We build small packaging and assembly machines and buy their servo axes in. We want our own set: a 400 W AC servo motor and the drive that runs it from our control cabinet.

1. Volume: 30,000 sets a year. Factory cost: at most 95 euros a set.
2. Output at the shaft: 1.27 N m continuous at 3000 rpm, 3.8 N m peak, both ways.
3. Shaft load: 245 N across at the middle of the shaft end, with 74 N along it in either direction. Life: 20,000 hours.
4. The motor must fit our machines: 60 mm square flange, pilot 50 h7 and 3 high, four M5 screws on a 70 circle, shaft 14 h6 by 30 with a 5 mm key and an M5 end thread. Room: 145 mm behind the flange face, with the bend of any lead, and 55 mm above the axis, not counting flexible leads.
5. The motor body works at 40 °C in dust and wash-down: IP65. Cable connectors sit under a guard.
6. Position: absolute within one turn, in steps of 0.01° or finer.
7. Supply: single-phase, 200 to 240 V.
8. The drive hangs on two M5 screws in the cabinet's back panel, one upper left, one lower right, 70 across and 172.5 apart in height. Room: 90 wide, 210 high, 190 deep, not counting cables and their plugs.
9. It takes our existing cables: 44-pole high-density D-sub for signals, 6-pole IEEE 1394 for the encoder, mini USB B for set-up. Our motor extension cables have latching plugs at 4.14 pitch, 4 and 9 poles.
10. Fitters wire it from the front with a screwdriver. With everything shut, a 12 mm test finger must not reach live parts. Settings can be read and changed without a computer.
11. Mass of the set: at most 3.1 kg.
12. Making: we have machining, presses, winding, moulding and electronics assembly, and suppliers for castings of all kinds, forgings, extrusions, sheet metal, sintered parts, rubber, heat treatment and plating.

**Design reasoning**

**1. What the numbers ask for**

1.27 N m at 3000 rpm is 1.27 × 314 = 399 W. The worst shaft case is 245 N acting 15 mm outside the flange face, with 74 N along the shaft. The lowest mains, 200 V, gives a bus of 283 V.

**2. Getting the torque out of a 60 mm square**

- I choose twelve tooth coils and ten poles. A distributed winding's ends cross one another and would project about 15 mm at each end. Mine project 6 mm, which saves copper, heat and length.
- The stack is 48 long with a 30 bore. The rotor is 29.2 over its glass band, which leaves a 0.4 gap.
- Each phase has 4 × 44 = 176 turns. With an estimated 0.26 mWb a tooth, 1.5 × 5 × 176 × 0.00026 × 1.414 × 0.966 = 0.47 N m/A. Rated torque takes 2.7 A. Peak takes about 9 A, since the teeth saturate.
- That is 12.7 A at the crest, so I take a 15 A power module.
- The windings lose 3 × 2.72² × 1.7 = 38 W cold, about 54 W hot. At 12 A/mm² in 0.53 wire, the copper is worked hard.

**3. Carrying a side load ahead of the front bearing**

- The bearing centres lie 10.5 and 99 behind the flange face. The front one carries 245 × 114 / 88.5 = 316 N across. Along the shaft it sees 74 N plus 40 N from the spring washer.
- The equivalent load is 0.56 × 316 + 2 × 114 = 405 N. A 6202 rated at 7.65 kN lasts (7650/405)³ = 6,700 million turns, or 37,000 h. The next smaller bearing, a 6002 at 5.6 kN, gives about 15,000 h and fails.
- The front bearing is held both ways. The rear 6000 slides in its seat against the wave washer, because housing and shaft grow by different amounts.

**4. Keeping the stator gripped when aluminium grows**

- The housing is an aluminium extrusion. A steel one of the same section (84 cm³) would add 0.43 kg and bring the set to 3.2 kg. A die casting would need draft: 1° over 98 mm takes 1.7 from a wall that is 2.25 at its thinnest, in the recessed corners.
- The sheets are 54.09 ± 0.04 in a 54 H7 bore, so they are 0.02 to 0.13 tight when cold. Warm aluminium gains about 0.05 on them, and the loosest pairs lose their grip.
- The stack therefore goes in wet with retaining compound. Peak torque loads it by only 3800 / 27 / (π × 54 × 48) = 0.02 MPa.

**5. Letting two leads out of a washed motor**

- Both leads leave forwards, along the body. A rear exit would need some 20 mm for the bend, and only 15 are free.
- O-rings of 1 mm cord sit in 0.8 mm of room on both spigots. The two moulded gaskets are 1 thick, and collars round the screws stop them at 0.8. All four are squeezed by a fifth, however hard the screws are driven. Only the lower edge of the encoder lead's plate, away from its screws, yields a little.
- A crimped clamp on each lead takes the pull.

**6. Reading the angle cheaply at the hot end**

A magnet on the shaft's tail faces a sensor chip on a round board. An optical disc would need clean assembly and a second aligned part, which the cost aim doesn't allow. A 17-bit chip gives 360 / 131,072 = 0.003° a step. By estimate the board runs near 100 °C, which its FR4, good for about 130, stands.

**7. Where the drive sheds its heat**

- The heat sink forms the drive's left side, 153 × 180 = 27,500 mm². On the back, even the full room of 90 × 210 gives only 18,900.
- Ten upright fins, 17.5 high, are meant to do without a fan, if the sink's test bears it out. A fan costs money and would have to last 20,000 hours.
- Module and rectifier sit under the power board on milled pads. The 50 ohm braking resistor lies in a lane between the fins.
- The control board stands on 40 mm spacers over the power board, so its sockets come out at the front right and the terminals at the front left.

**8. Lugs in, fingers out**

- Nine screw terminals face forwards behind a door. Seven take wires, which leave to the left through a comb in the front panel's wall. Its notches are 7.3 at their widest, against a 12 mm finger, and 6.9 at the terminals' face.
- A smoked cover hides four keys; lit digits shine through it. Ribs on its hinge bars hold it open. The door has no such ribs.

**9. Making it at 30,000 a year**

- Front flange, rear shield, heat sink: die-cast A380. The motor's metal joint faces, pilot, seats and sealing spigots, the sink's pads and most holes are machined. A slide forms the sink's flat back without draft.
- Housing: extruded 6063, with both bores turned in one chucking so that the ends line up.
- Shaft: C45, turned; seal land hardened, bearing seats ground.
- Sheets: stamped, 96 a motor for stator and rotor each.
- Insulators and slot separators: moulded PPS-GF40, for the winding's heat.
- Encoder cap, lead plate, power box: moulded PBT-GF30 V0, which costs less than casting and machining.
- Case: moulded PC-ABS V0, drawn sideways. Draft of 0.5° over 60 mm costs 0.5; front to back, over 155 mm, it would cost 1.35.
- Front panel and terminal door: the same plastic, with snaps instead of screws.
- Bought: bearings, seals, magnets, power module, rectifier, resistor, terminals, sockets, plugs.

**10. Wiring**

- Power lead: four 0.75 mm² cores. Three are spliced to the stator's tails in the power box. The earth core is the longest and ends on the housing.
- Encoder lead: 5 V, ground and one data pair in a screen.
- In the drive, a ribbon joins power and control boards, and a ten-wire harness with a loop goes to the display, so the front panel can come off.

**11. Order of assembly and service**

1. Bond the stator sheets, fit insulators and liners, wind, slide in the separators, solder the connection board, varnish.
2. Shrink the stator into the housing at 160 °C. Fit the box's seal and draw the tails out.
3. Put front bearing and circlip on the shaft, then flange and bore circlip, and only then the rotor pack, which would bar the way to that circlip. Add the rear bearing.
4. Guide the rotor in and screw down the flange. Add wave washer, rear shield, shaft seal and key.
5. Fit magnet, encoder board and cap; splice the power lead and close the box.
6. On the heat sink, fit resistor, insulating sheet, power board, control board, case, front panel, door and cover. Test under load.

For service, a blade through a notch over each of two hooks frees the front panel.

**12. Check against the brief**

1. Cost: not costed, so the 95 euros aren't shown; parts and assembly must be priced. Magnetic sensing, no fan, die castings and snap fits serve it.
2. Torque and speed: 1.27 N m at 2.7 A by estimate. Winding temperature and peak torque to be tested.
3. Shaft load: met by calculation, 37,000 h at the front bearing against 20,000. Life as a whole isn't shown: grease and seal lip to be tested hot.
4. Motor fit: met; 130 long of 145 and 46 of 55 above the axis; both leads leave forwards, and their plugs, drawn folded back to 159 behind the flange face, belong under the guard, outside this room; flange, pilot and shaft end as asked.
5. IP65 at 40 °C: to be tested. The lead plugs are not sealed and rely on the guard. NBR ages early near 100 °C; if either moulded gasket runs that hot, it must be HNBR.
6. Position: met in step, 0.003° against 0.01°. Accuracy to be tested.
7. Supply: 240 V mains makes a bus of 339 V, within the module's 600. Peak torque at 3000 rpm needs about 145 V, and the bus at 200 V mains can give 200 at its crest. Its sag between crests at about 1.8 kW, 1.2 at the shaft and 0.6 lost in the hot winding, is still to be worked out, and the bus capacitors sized for it. Sink temperature to be tested.
8. Drive fit: met; 81 wide of 90, 184 high of 210 over the screw heads, 172 deep of 190 over the signal socket; cabinet screws 70 across and 172.5 apart.
9. Cables: met in type, with 44-pole D-sub, 6-pole IEEE 1394, mini USB B, and plugs of 4 and 9 poles at 4.14 pitch. The pin assignment must still be matched to the existing cables.
10. Wiring, finger and settings: met; terminal screws face forwards, widest wire notch 7.3 against 12, four keys and digits.
11. Mass: 2.8 kg by estimate, against 3.1; to be weighed.

Trade-offs that the buyer must still agree to:

- There is no holding brake, so a vertical axis needs its own.
- The door must be held open by hand.
- Neither cabinet screw can be turned straight from the front: the sink's front wall hides the upper one and the case the lower one. They need socket heads and a long ball-ended key, slanted over the wall and under the case.

To settle before the boards are released:

- The encoder board's header is good for 105 °C, close to its running heat, which is only estimated. That must be measured at rated torque in 40 °C air.
- The pins of the power module and angle sensor must be checked against their data sheets.

One thing can't stay: stop signals block the gates through logic, and this is no certified safe-torque-off. One logic fault could move an axis while someone clears a jam, so before release the drive must get two stop channels in hardware, each able to take the torque off alone. That need is missed: the model has neither channel. Still to be worked out are a circuit that cuts the six gate signals, a separate one that cuts the gates' 15 V supply, how fast each takes the torque off, how a fault in either is found, and which poles of the existing signal cable are free for them.

design.py (build123d, millimetres) builds the pieces and their assembly, and ends with product, the parts list, where each made piece names the folder of its shop programs. Its other words: bodies: what moves as one, the first standing still; joins: how the copies of a body hold; joints: a tree, each at 0 in the pose drawn; holds_by: the pair that keeps a setting, or hand, or load; stops: copies that meet at the end of a range; followers: pushed along until they touch; cables: drawn only; order: each copy with the way it comes from, and how far; show: about six seconds of the product at work; stands: false if it is held, hung or bolted down; mounted: what a wall, door or bench holds; in_place: wound, tied or threaded where it sits; limbs: a latch, tab or flap that bends as part of its piece; carries: the load of its use; yearly: how many are made in a year; spec: the ratings, loads, sizes and flows of such a product; drives: what moves each axis; tools: tool points with their payload; tolerances: datums, sizes and fits that matter, by piece. Part 1 of 3:

FILE: design.py
import math
from functools import cache

from build123d import *


# ---------------------------------------------------------------- sizes of the motor
# Motor pieces: z runs along the shaft from the mounting face to the rear, y is up.
FRAME, FLANGE_T, FLANGE_R = 60, 8, 5.5
PILOT_D, PILOT_H = 50, 3  # 60 mm servo flange: pilot 50 h7
BOLT_CIRCLE, BOLT_D = 70, 5.5  # 60 mm servo flange: 4 x M5
LOBE_X, LOBE_Y, LOBE_R = 27, 16, 3  # the screw lobes beside the recessed corners
RECESS_R = 5.75
GROOVE_FIRST, GROOVE_PITCH, GROOVES, GROOVE_W, GROOVE_DEPTH = 11.6, 1.2, 4, 1, 0.1
HEAD_SEAT_W, HEAD_SEAT_DEPTH, HEAD_SEAT_FLARE = 6.4, 3.3, 1.4
HOUSING_END, SHIELD_END, MOTOR_END = 106, 114, 130
FRONT_BORE, STATOR_SEAT, SPIGOT_L, SPIGOT_PLAY = 53, 54, 5, 0.04
RING_CORD, RING_GROOVE_W, RING_GROOVE_DEPTH, RING_AT = 1, 1.4, 0.78, 2.2  # O-rings on the spigots
STOCK, ROOT_R, DRAFT, LEAD_IN = 0.5, 0.6, 1, 0.5  # machining stock and inside corners of the die castings, usual draft, usual chamfer
SHUT_OFF, COVE_R = 3, 1  # the lean of faces on which a mould's halves shut, and the inside corner between moulded walls
M3_CLEAR, M3_TAP_DEPTH = 3.4, 8.5

SEAL_D, SEAL_W, GARTER_D, GARTER_CORD, GARTER_IN = 24, 5, 18.6, 1.1, 1.1
FRONT_BEARING, FRONT_BEARING_Z = (15, 35, 11), 5  # 6202
REAR_BEARING, REAR_BEARING_Z = (10, 26, 8), 95  # 6000
FRONT_HUB_END, REAR_HUB_START = 20, 93
BORE_CLIP_GROOVE, BORE_CLIP_T, SHAFT_CLIP_GROOVE, SHAFT_CLIP_T, CLIP_PLAY = 37, 1.5, 14.3, 1, 0.1  # DIN 472 and 471
WAVE_HIGH, SHIELD_WEB, SLIDING_PLAY = 1.4, 3, 0.02
RIBS = 6

SHAFT_D, SHAFT_OUT, END_THREAD, END_THREAD_DEPTH = 14, 30, 5, 10  # shaft end 14 h6 x 30 with M5
KEY_W, KEY_L, KEY_DEPTH, KEY_END, KEY_ANGLE = 5, 20, 3, -7.5, 27  # DIN 6885 form AB
COLLAR_D, CORE_SEAT, NECK_D, TAIL_D, TAIL_END = 19, 16, 13, 6, 109
BEARING_GRIP, SEAT_GRIP, KEY_GRIP, CORE_GRIP, SEAL_GRIP = 0.005, 0.015, 0.03, 0.02, 0.2  # interference on the k5 journals, in the N7 seat, the P9 keyway, on the knurl and round the lip seal
SHRINK_GRIP, STATOR_LIMIT = 0.09, 0.04  # of the stator in the housing's H7 seat, and how far the sheets' diameter may stray either way

SHEET, SHEETS, STACK_Z = 0.5, 96, 28
TEETH, STATOR_BORE, TOOTH_W, SLOT_FLOOR, TIP_ROOT, TIP_EDGE, SLOT_MOUTH = 12, 30, 3.8, 24.3, 16.2, 15.7, 2.2
INSULATOR_T, INSULATOR_D, INSULATOR_H, INSULATOR_WALL = 2.5, 52.6, 7.5, 1.3
LINER_T, LINER_FLAP, WEDGE_W, WEDGE_OUT, WEDGE_PLAY = 0.2, 4, 3, 5, 0.05
NEEDLE_LANE, WIRE_D = 1.6, 0.53  # the winding needle runs between the coils; 44 turns a tooth fill 50 % of the 19.2 mm2 beside its lane
COIL_END_R, COIL_END_SPREAD = 21, 2.4  # where the two ends of a coil rise
RING_BOARD_D, RING_BOARD_BORE, BOARD_T = 52, 32, 1.6
POLES, ROTOR_D, MAGNET_T, MAGNET_EDGE, MAGNET_ARC, ROW_OFFSET = 10, 24, 2.4, 1.4, 32, 3
BAND_T, BALANCE_T, BALANCE_D, BALANCE_BORE = 0.2, 2, 28, 16.2

HOLDER_D, HOLDER_HOLE, HOLDER_SEAT, HOLDER_WEB, SENSE_MAGNET = 9, 5, 5, 2, (6, 2.5)
ENCODER_Z, ENCODER_D, ENCODER_POST_R, ENCODER_HEADER = 116, 40, 16, (0, 9)
GASKET_T, GASKET_GAP = 1, 0.8
CAP_STOP_D, BOX_STOP_D, PLATE_STOP_D, STOP_ROOM = 5.2, 4.6, 3.8, 0.15  # collars round the screws set that gap
CLAMP_T, CLAMP_EAR, CLAMP_BITE, POWER_CLAMP_L, ENCODER_CLAMP_L = 0.5, 3, 0.3, 5, 3  # the leads' strain relief
CAP_D, CAP_WALL, CAP_PLATE = 50, 2, 3
TOWER_FOOT, TOWER_SHOULDER, TOWER_TOP, TOWER_L = (12, 30.2), (12, 38), (8.8, 46), 10  # the encoder lead's outlet: half width and height
PLATE_T, PLATE_SCREW_X, ENCODER_LEAD_Y, ENCODER_LEAD_D = 2, 7.2, 41, 5.5
BOX_Z, BOX_L, BOX_FOOT_W, BOX_TOP_W, BOX_TOP, BOX_WALL = 66, 28, 34, 31.6, 43.5, 2
BOX_LEDGE, BOX_NOTCH_X, BOX_NOTCH_L, BOX_SCREW_X, BOX_SCREW_IN = 36.2, 11.2, 5.6, 13.9, 2.9
POWER_LEAD_Y, POWER_LEAD_D, ARCH_W = 35.2, 6.5, 8
LEAD_HOLE_D, LEAD_HOLE_Z, EARTH_TAG = 8, 87, (8.5, 80)  # under the box
TAG_T, TAG_W, TAG_L, TAG_BARREL = 0.7, 5.5, 9.8, (1.7, 3.2, 4.8)  # ring terminal R1.25-3, JIS C 2805; its barrel's bore, outside and length
SPLICES, SPLICE_Z, SPLICE_SIZE = ((4, 36.8), (0, 39.2), (-4, 36.8)), 77.5, (1.6, 3.8, 9)  # where the lead's cores meet the stator's tails

STACK_L = SHEET * SHEETS
STACK_END = STACK_Z + STACK_L
COIL_IN, COIL_OUT = TIP_ROOT + LINER_T, SLOT_FLOOR - LINER_T
INSULATOR_FLAT = SLOT_FLOOR + INSULATOR_WALL
RING_BOARD_Z = STACK_END + INSULATOR_H
FRONT_BEARING_END = FRONT_BEARING_Z + FRONT_BEARING[2]
REAR_BEARING_END = REAR_BEARING_Z + REAR_BEARING[2]
WAVE_SEAT = REAR_BEARING_END + WAVE_HIGH
CAP_Z = SHIELD_END + GASKET_GAP
HALF = FRAME / 2
SIDES = (-1, 1)
BOLTS = [(a * BOLT_CIRCLE / math.sqrt(8), b * BOLT_CIRCLE / math.sqrt(8)) for a in SIDES for b in SIDES]
GROOVES_Y = [GROOVE_FIRST + k * GROOVE_PITCH for k in range(GROOVES)]
END_SCREWS = [(a * LOBE_X, b * LOBE_Y) for a in SIDES for b in SIDES]
CAP_SCREWS = [(y, x) for x, y in END_SCREWS]
BOX_SCREWS = [(a * BOX_SCREW_X, z) for a in SIDES for z in (BOX_Z + BOX_SCREW_IN, BOX_Z + BOX_L - BOX_SCREW_IN)]
PLATE_SCREWS = [(a * PLATE_SCREW_X, ENCODER_LEAD_Y) for a in SIDES]
ENCODER_POSTS = [(ENCODER_POST_R * math.sin(math.radians(a)), ENCODER_POST_R * math.cos(math.radians(a))) for a in (60, 180, 300)]

# ---------------------------------------------------------------- sizes of the drive
# Drive pieces: x runs from the joint of sink and case to the right, y from the front face to the rear, z up.
WIDTH, HEIGHT, WALL, PANEL_DEPTH, CASE_DRAFT = 60, 180, 2, 11, 0.5
DEPTH, BACK_T = 170, 4
RISE_FROM, RISE_TO, RISE = 100, 156, 7  # the underside rises to clear the lower cabinet screw
SEAM_Y, SIDE_GROOVES, SIDE_GROOVE_W = 88, (55, 124), 3
LABEL_Y, LABEL_Z, LABEL_T = (46, 83), (68, 117), 0.2
PRY_Z, PRY_L = (88, 100), 2
CASE_SCREW_X, TOP_SCREWS_Y, SCREW_SINK = 6, (36, 118), 0.6
BOTTOM_SCREWS_Y = (56, 80)
VENT_X, VENT_FIRST, VENT_PITCH, VENTS, VENT_W = (16, 48), 30, 6, 11, 2.5  # in the underside
HOOK_X, HOOK_CATCH, HOOK_L, HOOK_T, BARB = (25, 38), 19, 3, 1.4, 0.6

COVER_X, COVER_Z, COVER_Y = (0.6, 57.8), (138.4, 179.5), (-1, 1)
DOOR_X, DOOR_Z, DOOR_Y = (0.5, 27.9), (4.4, 122), (0, 1.8)
SEAM = 0.3  # gap round doors and blank
BAR_D, BAR_IN, BAR_BEHIND, FORK_T, FORK_PLAY = 2, 3, 4, 1.2, 0.1  # hinge bars and the forks that snap over them
PRONG_T, PRONG_L, PRONG_LIP, PRONG_SLIT, PRONG_BEND = 0.95, 1.9, 0.45, 0.85, 5  # a fork's springy prong: it reaches so far past the bar
CAM_D, CAM_RISE = 1, 0.3  # a rib on the cover's bars, which that prong passes at 90 degrees: it holds the cover open
CATCH_W, CATCH_L, CATCH_T, CATCH_NUB, CATCH_IN, CATCH_BEND, COVER_CATCH_X = 4, 9, 1.5, 0.6, 1, 5.5, 54.6  # a springy tab keeps each shut
COVER_FORKS, DOOR_FORKS = ((6, 16), (42, 52)), ((6, 14), (112.4, 120.4))
COVER_OPEN, DOOR_OPEN, DOOR_STOP_OUT = 108, 80, 1
BLANK_X, BLANK_Z, BLANK_T, BLANK_LEDGE = (36.3, 51.3), (21, 52.3), 1.2, 1.5
DSUB_X, DSUB_Z, DSUB_POSTS, DSUB_WINDOW = 44, 90.7, 47.04, (15.4, 53.6)  # D-sub shell B, DIN 41652
USB_Z, USB_SIZE = 130.2, (3.9, 7.7)  # mini USB B receptacle
FIREWIRE_Z, FIREWIRE_SIZE = 10, (12.8, 7)  # IEEE 1394 6-pole receptacle
BAY_X, BAY_Z, CHARGE_AT, CHARGE_WINDOW = (8.5, 26), (19, 113), (12.6, 117), 4  # behind the door: the terminals and the bus's lamp
WIRE_NOTCH_W, WIRE_NOTCH_Y, TONGUE_END = 7.3, 5.8, 14.8  # a notch for each wire passes its lug and stops a finger
DIGITS_X, DIGITS_Z, LAMP_AT = (8, 50.4), (158.5, 171.5), (29.2, 155.6)  # behind the cover
KEYS_X, KEYS_Z, BUTTON_D, KEY_WELL, KEYPAD_T, SWITCH_H, KEY_PLAY = (13.6, 24, 34.4, 44.8), 146.5, 5.5, 1.5, 1, 4.3, 0.3  # behind the cover
DISPLAY_X, DISPLAY_Z, DISPLAY_NOTCH, DISPLAY_SCREWS = (3.4, 55), (139, 173.5), (51.6, 142.5), ((6.8, 155), (51.6, 155))

SINK_W, SINK_Y, SINK_Z, SINK_WALL = 21, 13.3, (4, 179), 3
EARTH_SCREWS = ((-15.8, 10), (-6, 10))
MOUNT_HOLE, MOUNT_NOTCH, MOUNT_D = (-16, 175), (54, 2.5), 5.5  # for M5 cabinet screws
FIN_FIRST, FIN_PITCH, FINS, FIN_T, FIN_Z = 24, 12, 12, 2.6, (14, 160)
SINK_VENTS_Y, SINK_VENT_Z = (54, 66, 78, 90, 102, 138), (163, 173)
PAD_H, BOSS_H, BOSS_D, LUG_W, LUG_H, SPACER_L, SPACER_THREAD = 2.6, 9, 7, 7, 7.5, 40, 6
RESISTOR_Y, RESISTOR_SCREWS_Z, RESISTOR_SIZE, GROMMET_Z = 126, (48, 138), (12, 26, 80), 30
MODULE_AT, MODULE_SIZE, MODULE_ROWS = (66, 66.1), (5.4, 22, 44.4), 25.2  # SDIP-25L
MODULE_SCREWS, MODULE_SCREWS_IN = 39.3, 11.77  # its screw seats: apart, and from the row of signal pins
MODULE_SIGNAL_PINS = (0, 2.35, 5.95, 8.3, 10.65, 14.25, 16.6, 20.2, 22.55, 24.9, 28.5, 30.85, 34.45, 36.8, 39.15, 41.5)
MODULE_POWER_PINS = (41.45, 36.75, 32.05, 27.35, 20.85, 14.35, 9.65, 4.95, 0.25)
BRIDGE_AT, BRIDGE_SIZE, BRIDGE_PITCH, BRIDGE_REACH = (54, 148), (3.5, 22, 18.5), 5.08, 15  # GBU
BRIDGE_OVERHANG = 2.5  # past its pad, which keeps the leads over 3 mm from earthed metal
TERMINALS, TERMINAL_FIRST, TERMINAL_PITCH, TERMINAL_PIN_Y, TERMINAL_H, TERMINAL_FACE = 9, 26, 10, 19, 14, 11
TERMINAL_NAMES = "C D P+ U V W spare N L".split()  # from the bottom up
BARRIER_T, BARRIER_H, TERMINAL_THREAD, TERMINAL_PLATE, LINK_T = 1.4, 6.5, 8.5, 6.4, 0.8
POWER_Y, POWER_Z, POWER_NOTCH = (14, 158), (11, 169), (19, 136)  # power board; it steps back behind the display board
SPACERS, POWER_SCREWS = ((22, 15.5), (22, 129), (96, 15.5), (96, 120)), ((27, 164), (150, 164), (150, 16))
CONTROL_Y, CONTROL_Z = (4.2, 112), (4, 136)  # control board
POWER_HEADER, CONTROL_HEADER, PANEL_HEADER, DISPLAY_HEADER, RESISTOR_PLUG = (132, 56), (104, 56), (42, 130), (29.2, 143.5), (31, 30)  # where the cables meet the boards
MODULE_SENSOR, RESISTOR_SENSOR = (66, 96.5), (120, 88)  # thermistors under the power board, beside the module and behind the braking resistor
SENSOR_BOSS, GAP_PAD_W, GAP_PAD_T = 6.8, 10, 2.5  # each feels a boss of the sink through a soft pad
FILM_T = 0.5  # insulating sheet

BACK_Y = DEPTH - BACK_T
POWER_TOP = BOSS_H + BOARD_T
CONTROL_FACE = POWER_TOP + SPACER_L
COVER_SEAT, DOOR_SEAT = COVER_Y[1], DOOR_Y[1]
COVER_AXIS = (COVER_SEAT + BAR_BEHIND, HEIGHT - BAR_IN)  # y, z
DOOR_AXIS = (BAR_IN, DOOR_SEAT + BAR_BEHIND)  # x, y
KEYPAD_Y = COVER_SEAT + KEY_WELL + WALL
DISPLAY_FACE = KEYPAD_Y + KEYPAD_T + KEY_PLAY + SWITCH_H
CASE_LEAN = math.tan(math.radians(CASE_DRAFT))
SENSORS = (MODULE_SENSOR, RESISTOR_SENSOR)
MODULE_HOLES = [(MODULE_AT[0] + MODULE_ROWS / 2 - MODULE_SCREWS_IN, MODULE_AT[1] + side * MODULE_SCREWS / 2) for side in SIDES]
MODULE_PINS = [(MODULE_AT[0] + side * MODULE_ROWS / 2, MODULE_AT[1] - MODULE_POWER_PINS[4] + s) for side, row in ((1, MODULE_SIGNAL_PINS), (-1, MODULE_POWER_PINS)) for s in row]
BRIDGE_PINS = [(BRIDGE_AT[0] + (1.5 - k) * BRIDGE_PITCH, BRIDGE_AT[1] - BRIDGE_REACH) for k in range(4)]
TERMINAL_PINS = [(TERMINAL_PIN_Y, TERMINAL_FIRST + k * TERMINAL_PITCH) for k in range(TERMINALS)]
LINKED = [z for name, (_, z) in zip(TERMINAL_NAMES, TERMINAL_PINS) if name in ("D", "P+")]
WIRED = [z for name, (_, z) in zip(TERMINAL_NAMES, TERMINAL_PINS) if name not in ("D", "spare")]
RESISTOR_HOLES = [(RESISTOR_Y, z) for z in RESISTOR_SCREWS_Z]
DSUB_LOCKS = [(CONTROL_Y[0] + 10.89, DSUB_Z + side * DSUB_POSTS / 2) for side in SIDES]

# ---------------------------------------------------------------- sketch helpers
WAYS = {"+X": (1, 0, 0), "-X": (-1, 0, 0), "+Y": (0, 1, 0), "-Y": (0, -1, 0), "+Z": (0, 0, 1), "-Z": (0, 0, -1)}


def laid(sketch, way, level):
    """The sketch at that level of an axis, looking along way; its coordinates are the other two axes, in x, y, z order."""
    plane = {"X": Plane.YZ.offset(level), "Y": Plane.XZ.offset(-level), "Z": Plane.XY.offset(level)}[way[1]]
    return Sketch([face if face.normal_at().dot(Vector(WAYS[way])) > 0 else -face for face in (plane * sketch).faces()])


def rect(way, level, u, v, r=0):
    with BuildSketch() as sketch:
        with Locations((sum(u) / 2, sum(v) / 2)):
            Rectangle(abs(u[1] - u[0]), abs(v[1] - v[0]))
        if r:
            fillet(sketch.vertices(), r)
    return laid(sketch.sketch, way, level)


def discs(way, level, centres, d):
    with BuildSketch() as sketch:
        with Locations(*centres):
            Circle(d / 2)
    return laid(sketch.sketch, way, level)


def outline(way, level, corners, r=0):
    with BuildSketch() as sketch:
        Polygon(*corners, align=None)
        if r:
            fillet(sketch.vertices(), r)
    return laid(sketch.sketch, way, level)


def profile(corners):
    """A half section [(r, z), ...] to revolve about Z."""
    return outline("-Y", 0, corners)


def edges_at(piece, axis, level):
    return piece.edges().filter_by_position(axis, level - 0.01, level + 0.01)


def around(middle, size):
    return middle - size / 2, middle + size / 2


def grown(span, by):
    return span[0] - by, span[1] + by


def turned_by(point, degrees):
    c, s = math.cos(math.radians(degrees)), math.sin(math.radians(degrees))
    return point[0] * c - point[1] * s, point[0] * s + point[1] * c


def mirrored(half):
    """The corners of an outline that is symmetric about its second axis."""
    return [*half, *[(-u, v) for u, v in reversed(half)]]


@cache
def body_section(inset=0):
    """The motor's square with its corners recessed for the mounting bolts."""
    notch = 2 * (HALF - LOBE_Y - LOBE_R + inset)
    with BuildSketch() as section:
        Rectangle(FRAME - 2 * inset, FRAME - 2 * inset)
        with GridLocations(FRAME, FRAME, 2, 2):
            Rectangle(notch, notch, mode=Mode.SUBTRACT)
        fillet([v for v in section.vertices() if abs(abs(v.X) - abs(v.Y)) < 0.01], RECESS_R + inset)
        fillet([v for v in section.vertices() if max(abs(v.X), abs(v.Y)) > HALF - inset - 0.01], LOBE_R - inset)
    return section.sketch


def drafted_body(start, end):
    """The two sections between which a cast or moulded length of the body is lofted."""
    return [laid(body_section(), "+Z", start), laid(body_section((end - start) * math.tan(math.radians(DRAFT))), "+Z", end)]


def spigot_profile(bore, face, way):
    """A spigot from its shoulder to its lead-in, with the O-ring's groove; way is the sign of z in which it points."""
    r, root = (bore - SPIGOT_PLAY) / 2, (bore - SPIGOT_PLAY) / 2 - RING_GROOVE_DEPTH
    near, far = around(RING_AT, RING_GROOVE_W)
    steps = [(r, 0), (r, near), (root, near), (root, far), (r, far), (r, SPIGOT_L - LEAD_IN), (r - LEAD_IN, SPIGOT_L)]
    return [(radius, face + way * along) for radius, along in steps]


# ---------------------------------------------------------------- motor: housing and ends
@cache
def flange_casting():
    parting, spigot_end, hub_end = FLANGE_T + STOCK, FLANGE_T + SPIGOT_L, FRONT_HUB_END
    spigot, seat, seal = FRONT_BORE / 2 + STOCK, FRONT_BEARING[1] / 2 - STOCK, SEAL_D / 2 - STOCK
    with BuildPart() as casting:
        extrude(rect("-Z", parting, around(0, FRAME + 0.2), around(0, FRAME + 0.2), FLANGE_R), parting + STOCK, taper=DRAFT)
        extrude(discs("-Z", -STOCK, [(0, 0)], PILOT_D + 2 * STOCK), PILOT_H - STOCK, taper=3)
        extrude(discs("+Z", parting, [(0, 0)], 2 * spigot), spigot_end - parting, taper=2)
        revolve(profile([(0, 3), (23.6, 3), (24.2, spigot_end), (0, spigot_end)]), Axis.Z, mode=Mode.SUBTRACT)  # cored from behind
        revolve(profile([(0, 3), (20.9, 3), (20.4, hub_end), (0, hub_end)]), Axis.Z)  # bearing hub
        fillet(edges_at(casting, Axis.Z, 3).filter_by(GeomType.CIRCLE), ROOT_R)
        for k in range(RIBS):
            extrude(Rot(0, 0, 360 / RIBS * k) * rect("+Z", 3, (19, 25), around(0, 2.6)), 8, taper=2)
        revolve(profile([(0, -PILOT_H), (seal + 0.1, -PILOT_H), (seal - 0.1, SEAL_W - PILOT_H - STOCK), (10.4, SEAL_W - PILOT_H - STOCK), (10.5, 3.4), (14.9, 3.4),
                         (15, FRONT_BEARING_Z + STOCK), (seat - 0.3, FRONT_BEARING_Z + STOCK), (seat + 0.2, hub_end), (0, hub_end)]), Axis.Z, mode=Mode.SUBTRACT)
        fillet(edges_at(casting, Axis.Z, 3.4).sort_by(SortBy.RADIUS)[-1], ROOT_R)
        extrude(discs("-Z", parting, BOLTS, BOLT_D + 0.45), parting + STOCK, taper=1.5, mode=Mode.SUBTRACT)
        for x, y in END_SCREWS:  # seats for the screw heads, open to the side
            reach = (x - math.copysign(HEAD_SEAT_W / 2 + 0.15, x), x + math.copysign(10, x))
            extrude(rect("+Z", -STOCK, reach, around(y, HEAD_SEAT_W + 0.3), HEAD_SEAT_W / 2), HEAD_SEAT_DEPTH + STOCK, taper=2, mode=Mode.SUBTRACT)
            flare = [(math.copysign(HALF - HEAD_SEAT_FLARE + out, x), y + side * (HEAD_SEAT_W / 2 + out)) for side, out in ((-1, -1), (-1, 3), (1, 3), (1, -1))]
            extrude(outline("+Z", -STOCK, flare), HEAD_SEAT_DEPTH + STOCK, taper=2, mode=Mode.SUBTRACT)
    return casting.part


PILOT_PROFILE = [(PILOT_D / 2 - 0.3, -PILOT_H), (PILOT_D / 2, 0.3 - PILOT_H), (PILOT_D / 2, 0)]
SEAL_SEAT = [(SEAL_D / 2 + 0.3, -PILOT_H), (SEAL_D / 2, LEAD_IN - PILOT_H), (SEAL_D / 2, SEAL_W - PILOT_H), (10, SEAL_W - PILOT_H)]
FRONT_SEAT_R = (FRONT_BEARING[1] - SEAT_GRIP) / 2
FRONT_SEAT = [(FRONT_SEAT_R + LEAD_IN, FRONT_HUB_END), (FRONT_SEAT_R, FRONT_HUB_END - LEAD_IN), (FRONT_SEAT_R, FRONT_BEARING_Z), (14.5, FRONT_BEARING_Z)]
REAR_SEAT = [((REAR_BEARING[1] + SLIDING_PLAY) / 2 + LEAD_IN, REAR_HUB_START), ((REAR_BEARING[1] + SLIDING_PLAY) / 2, REAR_HUB_START + LEAD_IN), ((REAR_BEARING[1] + SLIDING_PLAY) / 2, WAVE_SEAT), (8, WAVE_SEAT)]


def make_front_flange():
    spigot = spigot_profile(FRONT_BORE, FLANGE_T, 1)
    with BuildPart() as flange:
        add(flange_casting())
        revolve(profile([*PILOT_PROFILE, (FRAME, 0), (FRAME, -PILOT_H)]), Axis.Z, mode=Mode.SUBTRACT)
        revolve(profile([*spigot, (FRAME, spigot[-1][1]), (FRAME, FLANGE_T)]), Axis.Z, mode=Mode.SUBTRACT)
        revolve(profile([*SEAL_SEAT, (10, -PILOT_H)]), Axis.Z, mode=Mode.SUBTRACT)
        revolve(profile([*FRONT_SEAT, (14.5, FRONT_HUB_END)]), Axis.Z, mode=Mode.SUBTRACT)
        extrude(discs("+Z", FRONT_BEARING_END, [(0, 0)], BORE_CLIP_GROOVE), BORE_CLIP_T + CLIP_PLAY, mode=Mode.SUBTRACT)
        extrude(discs("+Z", 0, END_SCREWS, M3_CLEAR), FLANGE_T, mode=Mode.SUBTRACT)
    return flange.part


@cache
def housing_section():
    with BuildSketch() as section:
        add(body_section())
        with Locations(*[(a * HALF, b * y) for a in SIDES for b in SIDES for y in GROOVES_Y]):
            Polygon((-GROOVE_DEPTH, 0), (0, -GROOVE_W / 2), (GROOVE_DEPTH, 0), (0, GROOVE_W / 2), align=None, mode=Mode.SUBTRACT)
    return section.sketch


HOUSING_BORE = [(STATOR_SEAT / 2 + LEAD_IN, HOUSING_END), (STATOR_SEAT / 2, HOUSING_END - 1), (STATOR_SEAT / 2, STACK_Z), (FRONT_BORE / 2, STACK_Z), (FRONT_BORE / 2, FLANGE_T + 1), (FRONT_BORE / 2 + LEAD_IN, FLANGE_T)]
BOX_TAP_DEPTH = 4.6


def make_housing():
    with BuildPart() as housing:
        extrude(laid(housing_section(), "+Z", FLANGE_T), HOUSING_END - FLANGE_T)
        revolve(profile([*HOUSING_BORE, (0, FLANGE_T), (0, HOUSING_END)]), Axis.Z, mode=Mode.SUBTRACT)
        for way, level in (("+Z", FLANGE_T), ("-Z", HOUSING_END)):
            extrude(discs(way, level, END_SCREWS, 3), M3_TAP_DEPTH, mode=Mode.SUBTRACT)
            extrude(discs(way, level, END_SCREWS, 2.5), M3_TAP_DEPTH + 1.5, mode=Mode.SUBTRACT)
        extrude(discs("-Y", HALF, BOX_SCREWS, 2.5), BOX_TAP_DEPTH, mode=Mode.SUBTRACT)
        extrude(discs("-Y", HALF, BOX_SCREWS, 2.05), BOX_TAP_DEPTH + 0.7, mode=Mode.SUBTRACT)
        extrude(discs("-Y", HALF, [(0, LEAD_HOLE_Z)], LEAD_HOLE_D), 6, mode=Mode.SUBTRACT)
        extrude(discs("-Y", HALF, [EARTH_TAG], 3), 6, mode=Mode.SUBTRACT)
    return housing.part


@cache
def shield_casting():
    parting, spigot_end, web = HOUSING_END - STOCK, HOUSING_END - SPIGOT_L, WAVE_SEAT + SHIELD_WEB
    seat, lip = REAR_BEARING[1] / 2 - STOCK, CAP_D / 2 - CAP_WALL - 0.15
    with BuildPart() as casting:
        loft(drafted_body(parting, SHIELD_END), ruled=True)
        extrude(discs("-Z", parting, [(0, 0)], STATOR_SEAT + 2 * STOCK), parting - spigot_end, taper=2)
        revolve(profile([(0, spigot_end), (24.5, spigot_end), (24.2, WAVE_SEAT), (0, WAVE_SEAT)]), Axis.Z, mode=Mode.SUBTRACT)
        revolve(profile([(0, REAR_HUB_START), (15.8, REAR_HUB_START), (16.2, WAVE_SEAT), (0, WAVE_SEAT)]), Axis.Z)  # bearing hub
        fillet(edges_at(casting, Axis.Z, WAVE_SEAT).filter_by(GeomType.CIRCLE), ROOT_R)
        for k in range(RIBS):
            extrude(Rot(0, 0, 360 / RIBS * k) * rect("-Z", WAVE_SEAT, (15, 25.5), around(0, 2.4)), 3, taper=2)
        extrude(discs("+Z", SHIELD_END, [(0, 0)], 2 * lip), 2.5, taper=3)  # centres the cap
        revolve(profile([(0, web), (lip - 2.1, web), (lip - 1.6, SHIELD_END + 2.5), (0, SHIELD_END + 2.5)]), Axis.Z, mode=Mode.SUBTRACT)
        extrude(discs("+Z", web, ENCODER_POSTS, 5.8), ENCODER_Z - web, taper=2)
        fillet(edges_at(casting, Axis.Z, web), ROOT_R)
        revolve(profile([(0, REAR_HUB_START), (seat + 0.2, REAR_HUB_START), (seat - 0.2, WAVE_SEAT - STOCK), (8.5, WAVE_SEAT - STOCK), (8.3, web), (0, web)]), Axis.Z, mode=Mode.SUBTRACT)
        for x, y in END_SCREWS:  # steps for the screw heads
            spans = [(c - math.copysign(HEAD_SEAT_W / 2 + 0.15, c), c + math.copysign(10, c)) for c in (x, y)]
            extrude(rect("-Z", SHIELD_END, *spans, HEAD_SEAT_W / 2), HEAD_SEAT_DEPTH, taper=2, mode=Mode.SUBTRACT)
    return casting.part


POST_TAP_DEPTH = 6


def make_rear_shield():
    spigot = spigot_profile(STATOR_SEAT, HOUSING_END, -1)
    with BuildPart() as shield:
        add(shield_casting())
        revolve(profile([*spigot, (FRAME, spigot[-1][1]), (FRAME, HOUSING_END)]), Axis.Z, mode=Mode.SUBTRACT)
        revolve(profile([*REAR_SEAT, (8, REAR_HUB_START)]), Axis.Z, mode=Mode.SUBTRACT)
        extrude(discs("+Z", HOUSING_END, END_SCREWS, M3_CLEAR), SHIELD_END - HOUSING_END, mode=Mode.SUBTRACT)
        extrude(discs("+Z", HOUSING_END, CAP_SCREWS, 3), SHIELD_END - HOUSING_END, mode=Mode.SUBTRACT)
        extrude(discs("-Z", ENCODER_Z, ENCODER_POSTS, 2.5), POST_TAP_DEPTH, mode=Mode.SUBTRACT)
        extrude(discs("-Z", ENCODER_Z, ENCODER_POSTS, 2.05), POST_TAP_DEPTH + 1.5, mode=Mode.SUBTRACT)
    return shield.part


# ---------------------------------------------------------------- motor: rotor
CORE_START, CORE_END = STACK_Z - BALANCE_T, STACK_END + BALANCE_T + 1
FRONT_JOURNAL, REAR_JOURNAL, CORE_JOURNAL = FRONT_BEARING[0] + BEARING_GRIP, REAR_BEARING[0] + BEARING_GRIP, CORE_SEAT + CORE_GRIP
KEYWAY_W = KEY_W - KEY_GRIP
SHAFT_FRONT = [(SHAFT_D / 2 - 0.8, -SHAFT_OUT), (SHAFT_D / 2, 0.8 - SHAFT_OUT), (SHAFT_D / 2, -PILOT_H - 1), (FRONT_JOURNAL / 2, 0.3 - PILOT_H), (FRONT_JOURNAL / 2, FRONT_BEARING_END), (COLLAR_D / 2, FRONT_BEARING_END)]
SHAFT_REAR = [(TAIL_D / 2 - 0.3, TAIL_END), (TAIL_D / 2, TAIL_END - LEAD_IN), (TAIL_D / 2, REAR_BEARING_END + 0.6), (REAR_JOURNAL / 2 - 0.3, REAR_BEARING_END + 0.6), (REAR_JOURNAL / 2, REAR_BEARING_END),
              (REAR_JOURNAL / 2, REAR_BEARING_Z), (NECK_D / 2, REAR_BEARING_Z), (NECK_D / 2, CORE_END), (CORE_JOURNAL / 2 - 0.3, CORE_END), (CORE_JOURNAL / 2, CORE_END - 1), (CORE_JOURNAL / 2, CORE_START), (COLLAR_D / 2, CORE_START)]
SHAFT_GROOVE = (FRONT_BEARING_Z - SHAFT_CLIP_T - CLIP_PLAY, FRONT_BEARING_Z)


def make_shaft():
    with BuildPart() as shaft:
        revolve(profile([(0, -SHAFT_OUT), *SHAFT_FRONT, *reversed(SHAFT_REAR), (0, TAIL_END)]), Axis.Z)
        revolve(rect("-Y", 0, (SHAFT_CLIP_GROOVE / 2, COLLAR_D), SHAFT_GROOVE), Axis.Z, mode=Mode.SUBTRACT)
        revolve(profile([(0, 0), (3, 0), (END_THREAD / 2, 0.5), (END_THREAD / 2, END_THREAD_DEPTH), (2.1, END_THREAD_DEPTH), (2.1, END_THREAD_DEPTH + 3), (0, END_THREAD_DEPTH + 4.3)]).moved(Pos(0, 0, -SHAFT_OUT)), Axis.Z, mode=Mode.SUBTRACT)
        revolve(profile([(0, TAIL_END), (1.2, TAIL_END), (0, TAIL_END - 2.08)]), Axis.Z, mode=Mode.SUBTRACT)  # centre hole
        extrude(rect("+Y", SHAFT_D / 2 - KEY_DEPTH, around(0, KEYWAY_W), (-SHAFT_OUT, KEY_END - KEY_W / 2)), KEY_DEPTH, mode=Mode.SUBTRACT)
        extrude(discs("+Y", SHAFT_D / 2 - KEY_DEPTH, [(0, KEY_END - KEY_W / 2)], KEYWAY_W), KEY_DEPTH, mode=Mode.SUBTRACT)
    return shaft.part


def make_key():
    with BuildPart() as key:
        extrude(rect("+Y", 0, around(0, KEY_W), (-KEY_L, -KEY_W / 2)), KEY_W)
        extrude(discs("+Y", 0, [(0, -KEY_W / 2)], KEY_W), KEY_W)
        chamfer(key.edges().group_by(Axis.Y)[-1], 0.3)
    return key.part


ROTOR_RIB = (0.7, 0.5)  # between the magnets: width, height


@cache
def rotor_section():
    with BuildSketch() as section:
        Circle(ROTOR_D / 2)
        with PolarLocations(ROTOR_D / 2, POLES, start_angle=180 / POLES):
            Rectangle(2 * ROTOR_RIB[1], ROTOR_RIB[0])
        Circle(CORE_SEAT / 2, mode=Mode.SUBTRACT)
    return section.sketch


def make_rotor_lamination():
    with BuildPart() as sheet:
        extrude(rotor_section(), SHEET)
    return sheet.part


def make_magnet():
    r = ROTOR_D / 2
    with BuildPart() as magnet:
        with BuildSketch():
            with BuildLine():
                foot = ThreePointArc(turned_by((r, 0), -MAGNET_ARC / 2), (r, 0), turned_by((r, 0), MAGNET_ARC / 2))
                crown = ThreePointArc(turned_by((r + MAGNET_EDGE, 0), -MAGNET_ARC / 2), (r + MAGNET_T, 0), turned_by((r + MAGNET_EDGE, 0), MAGNET_ARC / 2))
                Line(foot @ 0, crown @ 0)
                Line(foot @ 1, crown @ 1)
            make_face()
        extrude(amount=STACK_L / 2, dir=(0, 0, 1))
    return magnet.part


def make_ring(bore, outside, length):
    with BuildPart() as ring:
        with BuildSketch():
            Circle(outside / 2)
            Circle(bore / 2, mode=Mode.SUBTRACT)
        extrude(amount=length)
    return ring.part


def make_magnet_band():
    return make_ring(ROTOR_D + 2 * MAGNET_T, ROTOR_D + 2 * (MAGNET_T + BAND_T), STACK_L)


def make_balance_plate():
    return make_ring(BALANCE_BORE, BALANCE_D, BALANCE_T)


HOLDER_L = HOLDER_SEAT + HOLDER_WEB + SENSE_MAGNET[1]
HOLDER_BORE, HOLDER_POCKET = TAIL_D + 0.04, SENSE_MAGNET[0] + 0.05  # with room for the retaining compound


def make_magnet_holder():
    r, seat, pocket, floor = HOLDER_D / 2, HOLDER_BORE / 2, HOLDER_POCKET / 2, HOLDER_SEAT + HOLDER_WEB
    with BuildPart() as holder:
        revolve(profile([(seat + 0.3, 0), (r - 0.3, 0), (r, 0.3), (r, HOLDER_L - 0.3), (r - 0.3, HOLDER_L), (pocket + 0.3, HOLDER_L), (pocket, HOLDER_L - 0.3), (pocket, floor),
                         (HOLDER_HOLE / 2, floor), (HOLDER_HOLE / 2, HOLDER_SEAT), (seat, HOLDER_SEAT), (seat, 0.3)]), Axis.Z)
    return holder.part


def make_sense_magnet():
    with BuildPart() as magnet:
        extrude(discs("+Z", 0, [(0, 0)], SENSE_MAGNET[0]), SENSE_MAGNET[1])
        chamfer(magnet.edges().filter_by(GeomType.CIRCLE), 0.15)
    return magnet.part


# ---------------------------------------------------------------- motor: stator
SLOT_ANGLE = 180 / TEETH


def lane_edge(depth, lane=NEEDLE_LANE):
    """The point at that depth of a tooth's frame on the edge of a lane down the middle of the slot."""
    angle = math.radians(SLOT_ANGLE)
    return depth, (depth * math.sin(angle) - lane / 2) / math.cos(angle)


def in_slot(*corners):
    """From the frame of a tooth to that of the slot above it, which lies along +x."""
    return [turned_by(corner, -SLOT_ANGLE) for corner in corners]


def both_sides(lower):
    return [*lower, *[(x, -y) for x, y in reversed(lower)]]


SLOT_WALL = in_slot((TIP_ROOT, TOOTH_W / 2), (SLOT_FLOOR, TOOTH_W / 2), lane_edge(SLOT_FLOOR))
SLOT = both_sides([(STATOR_BORE / 2 - 1, -SLOT_MOUTH / 2), (TIP_EDGE, -SLOT_MOUTH / 2), *SLOT_WALL])
STATOR_D = STATOR_SEAT + SHRINK_GRIP


def make_stator_lamination():
    with BuildPart() as sheet:
        with BuildSketch():
            Circle(STATOR_D / 2)
            Circle(STATOR_BORE / 2, mode=Mode.SUBTRACT)
            with PolarLocations(0, TEETH, start_angle=SLOT_ANGLE):
                Polygon(*SLOT, align=None, mode=Mode.SUBTRACT)
        extrude(amount=SHEET)
    return sheet.part


def make_end_insulator():
    """Its rim has a flat behind each tooth, so that the gate's vestige stays clear of the housing."""
    guard = (STATOR_BORE / 2 + 0.2, TIP_ROOT)
    with BuildPart() as insulator:
        with BuildSketch() as rim:
            Circle(INSULATOR_D / 2)
            RegularPolygon(INSULATOR_FLAT, TEETH, major_radius=False, rotation=SLOT_ANGLE, mode=Mode.INTERSECT)
        extrude(amount=INSULATOR_T)
        extrude(laid(rim.sketch, "+Z", INSULATOR_T), INSULATOR_H - INSULATOR_T, taper=DRAFT)  # carries the connection board
        with BuildSketch() as window:
            RegularPolygon(SLOT_FLOOR, TEETH, major_radius=False, rotation=SLOT_ANGLE)
        extrude(amount=INSULATOR_T, mode=Mode.SUBTRACT)
        extrude(laid(window.sketch, "+Z", INSULATOR_T), INSULATOR_H - INSULATOR_T, taper=-DRAFT, mode=Mode.SUBTRACT)
        with BuildSketch():
            with PolarLocations((guard[1] + SLOT_FLOOR + 1) / 2, TEETH):
                Rectangle(SLOT_FLOOR + 1 - guard[1], TOOTH_W)
        extrude(amount=INSULATOR_T)
        for k in range(TEETH):  # guards keep the wire out of the bore
            extrude(Rot(0, 0, 2 * SLOT_ANGLE * k) * rect("+Z", 0, (guard[0], guard[1] + 0.05), around(0, TOOTH_W + 1.4)), INSULATOR_H - 1.5, taper=DRAFT)
    return insulator.part


FLAP_GAP = NEEDLE_LANE - 2 * LINER_T
FLAP_ROOT = in_slot(lane_edge(TIP_ROOT, FLAP_GAP))[0]


def make_slot_liner():
    """It returns under the tooth tips; after winding, its two flaps are folded over the coils."""
    flank, flap_end = TOOTH_W / 2 + LINER_T, FLAP_ROOT[0] + LINER_FLAP
    outer = [(flap_end, -FLAP_GAP / 2), FLAP_ROOT, *SLOT_WALL]
    inner = [(flap_end, -NEEDLE_LANE / 2), *in_slot(lane_edge(COIL_IN), (COIL_IN, flank), (COIL_OUT, flank), lane_edge(COIL_OUT))]
    with BuildPart() as liner:
        extrude(outline("+Z", -INSULATOR_T, [*both_sides(outer), *reversed(both_sides(inner))]), STACK_L + 2 * INSULATOR_T)
    return liner.part


COIL_ENDS = [(COIL_END_R, side * COIL_END_SPREAD) for side in SIDES]


def make_coil():
    window, length = TOOTH_W + 2 * LINER_T, (-INSULATOR_T, STACK_L + INSULATOR_T)
    widths = [(r, 2 * lane_edge(r)[1]) for r in (COIL_IN, COIL_OUT)]
    with BuildPart() as coil:
        loft([rect("+X", r, around(0, w), grown(length, (w - window) / 2), (w - window) / 2 + 0.5) for r, w in widths], ruled=True)
        extrude(rect("+X", COIL_IN, around(0, window), length), COIL_OUT - COIL_IN, mode=Mode.SUBTRACT)
        extrude(discs("+Z", length[1] + 1, COIL_ENDS, WIRE_D), INSULATOR_H + BOARD_T - INSULATOR_T - 0.5)
    return coil.part


WEDGE_END = in_slot(lane_edge(COIL_OUT))[0][0] - 0.15


def make_phase_separator():
    """A slot wedge of T section: its head shuts the slot's mouth behind the tips, its web fills the needle's lane between two coils."""
    head = [(TIP_EDGE + WEDGE_PLAY, -SLOT_MOUTH / 2), (TIP_EDGE + 0.2, -WEDGE_W / 2), (FLAP_ROOT[0] - 0.3, -WEDGE_W / 2), (FLAP_ROOT[0] - WEDGE_PLAY, -FLAP_GAP / 2)]
    with BuildPart() as wedge:
        extrude(outline("+Z", -WEDGE_OUT, both_sides([*head, (WEDGE_END, -FLAP_GAP / 2)])), STACK_L + 2 * WEDGE_OUT)
    return wedge.part


COIL_PADS = [turned_by(end, 2 * SLOT_ANGLE * k) for k in range(TEETH) for end in COIL_ENDS]
PHASE_PADS = [turned_by((18.2, 0), angle) for angle in (60, 90, 120)]


def make_connection_board():
    with BuildPart() as board:
        add(make_ring(RING_BOARD_BORE, RING_BOARD_D, BOARD_T))
        extrude(discs("+Z", 0, COIL_PADS, 0.9), BOARD_T, mode=Mode.SUBTRACT)
        extrude(discs("+Z", 0, PHASE_PADS, 1.3), BOARD_T, mode=Mode.SUBTRACT)
    return board.part


# ---------------------------------------------------------------- motor: encoder, cap and box
def make_encoder_board():
    with BuildPart() as board:
        with BuildSketch():
            Circle(ENCODER_D / 2)
            with Locations(*ENCODER_POSTS):
                Circle(1.35, mode=Mode.SUBTRACT)
        extrude(amount=BOARD_T)
    return board.part


TOWER = mirrored([(TOWER_FOOT[0], CAP_D / 2 - 4), TOWER_SHOULDER, TOWER_TOP])
CHANNEL_W, CHANNEL_TOP = 7.2, 44.6  # it holds the lead's clamp, and the encoder's wires run down it
SPAN_W, SPAN_Y, SPAN_T, SPAN_PLAY = 9.4, (23.5, 35.3), 2, 0.1  # the bridge across it reaches up to the clamp's ear, so that it seals near the lead plate's screws


def make_encoder_cap():
    """Its origin lies on the face that bears on the gasket."""
    length, bore = MOTOR_END - CAP_Z, CAP_D - 2 * CAP_WALL
    with BuildPart() as cap:
        extrude(discs("+Z", 0, [(0, 0)], CAP_D), length, taper=DRAFT)
        fillet(cap.edges().sort_by(Axis.Z)[-1], 2.5)
        loft(drafted_body(0, CAP_PLATE), ruled=True)
        fillet([e for e in edges_at(cap, Axis.Z, CAP_PLATE) if e.is_closed], COVE_R)
        extrude(outline("+Z", 0, TOWER, 1.5), TOWER_L, taper=DRAFT)
        extrude(discs("+Z", 0, [(0, 0)], bore), length - CAP_WALL, taper=DRAFT, mode=Mode.SUBTRACT)
        fillet(edges_at(cap, Axis.Z, length - CAP_WALL), 1)
        extrude(rect("+Z", 0, around(0, CHANNEL_W), (bore / 2 - 4, CHANNEL_TOP), 3), TOWER_L - CAP_WALL, taper=DRAFT, mode=Mode.SUBTRACT)
        for side in SIDES:  # cored out beside the channel
            extrude(rect("+Z", 0, (side * 6.2, side * 10), (CAP_D / 2, ENCODER_LEAD_Y - 3), 1), TOWER_L - CAP_WALL, taper=DRAFT, mode=Mode.SUBTRACT)
        extrude(rect("+Z", 0, around(0, SPAN_W), SPAN_Y), SPAN_T, taper=DRAFT, mode=Mode.SUBTRACT)  # rebate for the bridge
        for centres, d in ((CAP_SCREWS, CAP_STOP_D), (PLATE_SCREWS, PLATE_STOP_D)):
            extrude(discs("-Z", 0, centres, d), GASKET_GAP, taper=3)
        extrude(discs("+Z", -GASKET_GAP, PLATE_SCREWS, 1.9), GASKET_GAP + TOWER_L - CAP_WALL, taper=0.5, mode=Mode.SUBTRACT)
        extrude(discs("+Z", -GASKET_GAP, CAP_SCREWS, 3.3), GASKET_GAP + CAP_PLATE, mode=Mode.SUBTRACT)
    return cap.part


def make_wire_bridge():
    """It carries the cap's sealing face across the wire channel, so that the gasket is squeezed all round."""
    with BuildPart() as bridge:
        extrude(rect("+Z", 0, around(0, SPAN_W - 2 * SPAN_PLAY), grown(SPAN_Y, -SPAN_PLAY), 0.3), SPAN_T, taper=DRAFT)
    return bridge.part


COLLAR_OUT = ENCODER_LEAD_D + 1.6


def corner_notch(way, level, at, outward, d):
    """Clears a gasket from round a collar, out to its corner."""
    r = d / 2 + STOP_ROOM
    return rect(way, level, *[(c - math.copysign(r, side), c + math.copysign(10, side)) for c, side in zip(at, outward)], r)


def make_cap_gasket():
    with BuildPart() as gasket:
        extrude(laid(body_section(), "+Z", 0), GASKET_T)
        extrude(outline("+Z", 0, TOWER, 1.5), GASKET_T)
        extrude(discs("-Z", 0, [(0, ENCODER_LEAD_Y)], COLLAR_OUT), PLATE_T + 0.5)  # grips the lead
        extrude(discs("-Z", GASKET_T, [(0, ENCODER_LEAD_Y)], ENCODER_LEAD_D), 5, mode=Mode.SUBTRACT)
        for centres, d in (([(0, 0)], CAP_D - 2 * CAP_WALL), (PLATE_SCREWS, PLATE_STOP_D + 2 * STOP_ROOM)):
            extrude(discs("+Z", 0, centres, d), GASKET_T, mode=Mode.SUBTRACT)
        for at in CAP_SCREWS:
            extrude(corner_notch("+Z", 0, at, at, CAP_STOP_D), GASKET_T, mode=Mode.SUBTRACT)
    return gasket.part


def make_lead_plate():
    with BuildPart() as plate:
        extrude(outline("-Z", 0, mirrored([TOWER_FOOT, TOWER_SHOULDER, TOWER_TOP]), 1.5), PLATE_T, taper=2)
        extrude(discs("-Z", 0, [(0, ENCODER_LEAD_Y)], COLLAR_OUT - 0.2), PLATE_T, mode=Mode.SUBTRACT)
        extrude(discs("-Z", 0, PLATE_SCREWS, 2.5), PLATE_T, mode=Mode.SUBTRACT)
    return plate.part


BOX_FOOT, BOX_SPAN = HALF + GASKET_GAP, (BOX_Z, BOX_Z + BOX_L)
POWER_CLAMP_Z = BOX_Z + BOX_WALL + 0.2


def arch(level, foot, width):
    """The lead's entry. Its legs spread a little, as the mould shuts on them"""
    x, rise = turned_by((width / 2, 0), SHUT_OFF)
    spread = (POWER_LEAD_Y + rise - foot) * math.tan(math.radians(SHUT_OFF))
    with BuildSketch() as sketch:
        with BuildLine():
            crown = ThreePointArc((x, POWER_LEAD_Y + rise), (0, POWER_LEAD_Y + width / 2), (-x, POWER_LEAD_Y + rise))
            Polyline(crown @ 1, (-x - spread, foot), (x + spread, foot), crown @ 0)
        make_face()
    return laid(sketch.sketch, "+Z", level)

def make_power_box():
    roof, wing = BOX_TOP - BOX_WALL, grown(BOX_SPAN, -BOX_NOTCH_L - BOX_WALL)
    with BuildPart() as box:
        loft([rect("+Y", BOX_FOOT, around(0, BOX_FOOT_W), BOX_SPAN, 0.6), rect("+Y", BOX_TOP, around(0, BOX_TOP_W), grown(BOX_SPAN, -0.25), 0.6)], ruled=True)
        for x, z in BOX_SCREWS:  # corner notches for the screw heads
            inward = 1 if z < BOX_Z + BOX_L / 2 else -1
            edge = z + inward * (BOX_NOTCH_L - BOX_SCREW_IN + 0.15)
            extrude(rect("-Y", BOX_TOP, (math.copysign(BOX_NOTCH_X - 0.15, x), 2 * x), (edge, edge - inward * 12), 2.6), BOX_TOP - BOX_LEDGE, taper=DRAFT, mode=Mode.SUBTRACT)
        extrude(rect("+Y", BOX_FOOT, around(0, 2 * (BOX_NOTCH_X - BOX_WALL)), grown(BOX_SPAN, -BOX_WALL), 1), roof - BOX_FOOT, taper=DRAFT, mode=Mode.SUBTRACT)
        loft([rect("+Y", BOX_FOOT, around(0, BOX_FOOT_W - 2 * BOX_WALL), wing, 1), rect("+Y", roof, around(0, BOX_TOP_W - 2 * BOX_WALL + 0.4), grown(wing, -0.2), 1)], ruled=True, mode=Mode.SUBTRACT)
        extrude(arch(BOX_Z, BOX_FOOT, ARCH_W), BOX_WALL + 0.5, mode=Mode.SUBTRACT)
        for side in SIDES:  # the ear of the lead's clamp lies between two cheeks and against the wall, which take twist and pull
            cheek = (side * (CLAMP_EAR / 2 + 0.1), side * (CLAMP_EAR / 2 + 1.7))
            extrude(rect("-Y", roof, cheek, (BOX_Z + BOX_WALL - 0.5, POWER_CLAMP_Z + POWER_CLAMP_L)), roof - POWER_LEAD_Y - ARCH_W / 2, taper=DRAFT)
        extrude(discs("-Y", BOX_FOOT, BOX_SCREWS, BOX_STOP_D), GASKET_GAP, taper=3)
        extrude(discs("+Y", HALF, BOX_SCREWS, 2.8), BOX_LEDGE - HALF, mode=Mode.SUBTRACT)
    return box.part


SEAL_FOOT, SEAL_PLUG_L, SLEEVE_T = HALF - (GASKET_T - GASKET_GAP) / 2, BOX_WALL, 0.9


def make_box_seal():
    foot = SEAL_FOOT
    with BuildPart() as seal:
        extrude(rect("+Y", foot, around(0, BOX_FOOT_W - 0.6), grown(BOX_SPAN, -0.2), 0.6), GASKET_T)
        extrude(rect("+Y", foot, (EARTH_TAG[0] - TAG_L - 3, EARTH_TAG[0] + 3.2), around(EARTH_TAG[1], 6.4), 3), GASKET_T, mode=Mode.SUBTRACT)
        extrude(discs("-Y", foot, [(0, LEAD_HOLE_Z)], LEAD_HOLE_D), HALF - STATOR_SEAT / 2 + 0.2)  # lines the housing's hole for the phase wires
        extrude(discs("-Y", foot + GASKET_T, [(0, LEAD_HOLE_Z)], LEAD_HOLE_D - 2 * SLEEVE_T), 5, mode=Mode.SUBTRACT)
        extrude(arch(BOX_Z + 0.2, foot, ARCH_W + 0.3), SEAL_PLUG_L)  # fills the arch and grips the lead
        extrude(discs("+Z", BOX_Z, [(0, POWER_LEAD_Y)], POWER_LEAD_D), 4, mode=Mode.SUBTRACT)
        for x, z in BOX_SCREWS:
            extrude(corner_notch("+Y", foot, (x, z), (x, z - sum(BOX_SPAN) / 2), BOX_STOP_D), GASKET_T, mode=Mode.SUBTRACT)
    return seal.part


# ---------------------------------------------------------------- drive: heat sink and case
def side_outline(front, rear, inset=0):
    """The drive seen from the side, in y and z."""
    return [(front, inset), (RISE_FROM, inset), (RISE_TO, RISE + inset), (rear, RISE + inset), (rear, HEIGHT - inset), (front, HEIGHT - inset)]


LUG_TOP = HEIGHT - WALL - CASE_SCREW_X * CASE_LEAN
LUGS = [(y, (LUG_TOP - LUG_H, LUG_TOP)) for y in TOP_SCREWS_Y] + [(y, (HEIGHT - LUG_TOP, HEIGHT - LUG_TOP + LUG_H)) for y in BOTTOM_SCREWS_Y]
BRIDGE_Z = around(BRIDGE_AT[1] - 2, BRIDGE_SIZE[2])
PADS = [(around(MODULE_AT[0], MODULE_SIZE[1] - 1), around(MODULE_AT[1], MODULE_SIZE[2] + 3)), (around(BRIDGE_AT[0], BRIDGE_SIZE[1] + 2), (BRIDGE_Z[0] + BRIDGE_OVERHANG, BRIDGE_Z[1] + 1))]
RESISTOR_BOSS, EARTH_BOSS, GROMMET_D = 3, 7, 8


@cache
def sink_casting():
    base = [(SINK_Y, SINK_Z[0]), (SINK_Y + 14, SINK_Z[0]), (SINK_Y + 20, 0), (RISE_FROM, 0), *side_outline(SINK_Y, BACK_Y + 1, 0.5)[2:-1], (SINK_Y, SINK_Z[1])]
    with BuildPart() as sink:
        extrude(outline("-X", 0, base), SINK_WALL, taper=2)
        extrude(rect("-X", 0, (SINK_Y, SINK_Y + SINK_WALL + 0.4), SINK_Z, 0.8), SINK_W, taper=DRAFT)  # front wall
        extrude(rect("-X", 0, (SINK_Y + 1, SINK_Y + EARTH_BOSS), (SINK_Z[0] + 1.5, EARTH_SCREWS[0][1] + 4.5), 1), SINK_W, taper=DRAFT)  # takes the earth screws
        extrude(rect("-X", 0, (BACK_Y, DEPTH + BACK_T), (0, HEIGHT), 0.8), SINK_W, taper=DRAFT)  # mounting plate
        extrude(rect("+X", 0, (BACK_Y, DEPTH + BACK_T), (0, HEIGHT), 0.8), WIDTH, taper=0.7)
        split(bisect_by=Plane.XZ.offset(-DEPTH))  # its back is one plane without draft: a slide forms it
        for k in range(FINS):
            y = FIN_FIRST + k * FIN_PITCH
            if abs(y - RESISTOR_Y) > RESISTOR_SIZE[1] / 2:
                extrude(rect("-X", -SINK_WALL, around(y, FIN_T), FIN_Z), SINK_W - SINK_WALL - 0.5, taper=1.5)
        fillet([e for e in edges_at(sink, Axis.X, -SINK_WALL) if FIN_Z[0] - 0.1 < e.center().Z < FIN_Z[1] + 0.1 and FIN_FIRST - FIN_T < e.center().Y < BACK_Y - FIN_T], ROOT_R)  # the fins' roots
        for y, z in PADS:
            extrude(rect("+X", 0, y, z, 2), PAD_H + STOCK, taper=3)
        extrude(discs("+X", 0, SPACERS + POWER_SCREWS, BOSS_D), BOSS_H, taper=2)
        extrude(discs("+X", 0, RESISTOR_HOLES, BOSS_D), RESISTOR_BOSS, taper=3)
        extrude(discs("+X", 0, SENSORS, BOSS_D), SENSOR_BOSS, taper=3)
        for y, z in LUGS:  # their outer faces lean as the case does
            extrude(rect("+X", 0, around(y, LUG_W), grown(z, CASE_SCREW_X * CASE_LEAN), 0.8), CASE_SCREW_X + 3.5, taper=CASE_DRAFT)
        for y in SINK_VENTS_Y:
            extrude(rect("+X", -SINK_WALL, around(y, 4), SINK_VENT_Z, 1.5), SINK_WALL, taper=3, mode=Mode.SUBTRACT)
        extrude(discs("+X", -SINK_WALL, [(RESISTOR_Y, GROMMET_Z)], GROMMET_D + 0.2), SINK_WALL, taper=2, mode=Mode.SUBTRACT)
        extrude(rect("-Y", DEPTH, around(MOUNT_NOTCH[0], MOUNT_D + 0.3), (-MOUNT_D, MOUNT_NOTCH[1] + MOUNT_D / 2), MOUNT_D / 2), BACK_T, taper=2, mode=Mode.SUBTRACT)
    return sink.part


def make_heat_sink():
    with BuildPart() as sink:
        add(sink_casting())
        for y, z in PADS:
            extrude(rect("+X", PAD_H, y, z), STOCK, mode=Mode.SUBTRACT)
        extrude(discs("-X", PAD_H, [*MODULE_HOLES, BRIDGE_AT], 3), PAD_H + SINK_WALL, mode=Mode.SUBTRACT)
        extrude(discs("-X", RESISTOR_BOSS, RESISTOR_HOLES, 3), RESISTOR_BOSS + SINK_WALL, mode=Mode.SUBTRACT)
        extrude(discs("-X", BOSS_H, SPACERS + POWER_SCREWS, 3), M3_TAP_DEPTH - 1, mode=Mode.SUBTRACT)
        extrude(discs("-X", BOSS_H, SPACERS + POWER_SCREWS, 2.5), M3_TAP_DEPTH + 0.5, mode=Mode.SUBTRACT)
        for y, z in LUGS:
            extrude(discs("+Z", z[0] - 1, [(CASE_SCREW_X, y)], 3), LUG_H + 2, mode=Mode.SUBTRACT)
        extrude(discs("+Y", SINK_Y, EARTH_SCREWS, 4), EARTH_BOSS, mode=Mode.SUBTRACT)
        extrude(discs("+Y", BACK_Y, [MOUNT_HOLE], MOUNT_D), BACK_T, mode=Mode.SUBTRACT)
    return sink.part


FILM_Y, FILM_Z = (POWER_Y[0] + 1, POWER_Y[1] - 12), (POWER_Z[0] + 9.5, SINK_VENT_Z[0] - 3)
FILM_WINDOWS = [(grown(y, 0.5), grown(z, 0.5)) for y, z in PADS]
FILM_HOLES = [(at, BOSS_D + 0.6) for at in (*RESISTOR_HOLES, *SENSORS, *[s for s in SPACERS if s[1] > FILM_Z[0]])] + [((RESISTOR_Y, GROMMET_Z + 1), GROMMET_D + 6)]


def make_insulating_sheet():
    with BuildPart() as sheet:
        extrude(rect("+Z", 0, FILM_Y, FILM_Z, 2), FILM_T)
        for y, z in FILM_WINDOWS:
            extrude(rect("+Z", 0, y, z, 2), FILM_T, mode=Mode.SUBTRACT)
        for at, d in FILM_HOLES:
            extrude(discs("+Z", 0, [at], d), FILM_T, mode=Mode.SUBTRACT)
    return sheet.part


@cache
def case_room():
    with BuildPart() as room:
        extrude(outline("+X", 0, side_outline(0, DEPTH, WALL)), WIDTH - WALL, taper=CASE_DRAFT)
        fillet([e for e in room.edges().group_by(Axis.X)[-1] if e.bounding_box().size.Y > 1], 0.8)
    return room.part


SCREW_SEAT = HEIGHT - SCREW_SINK
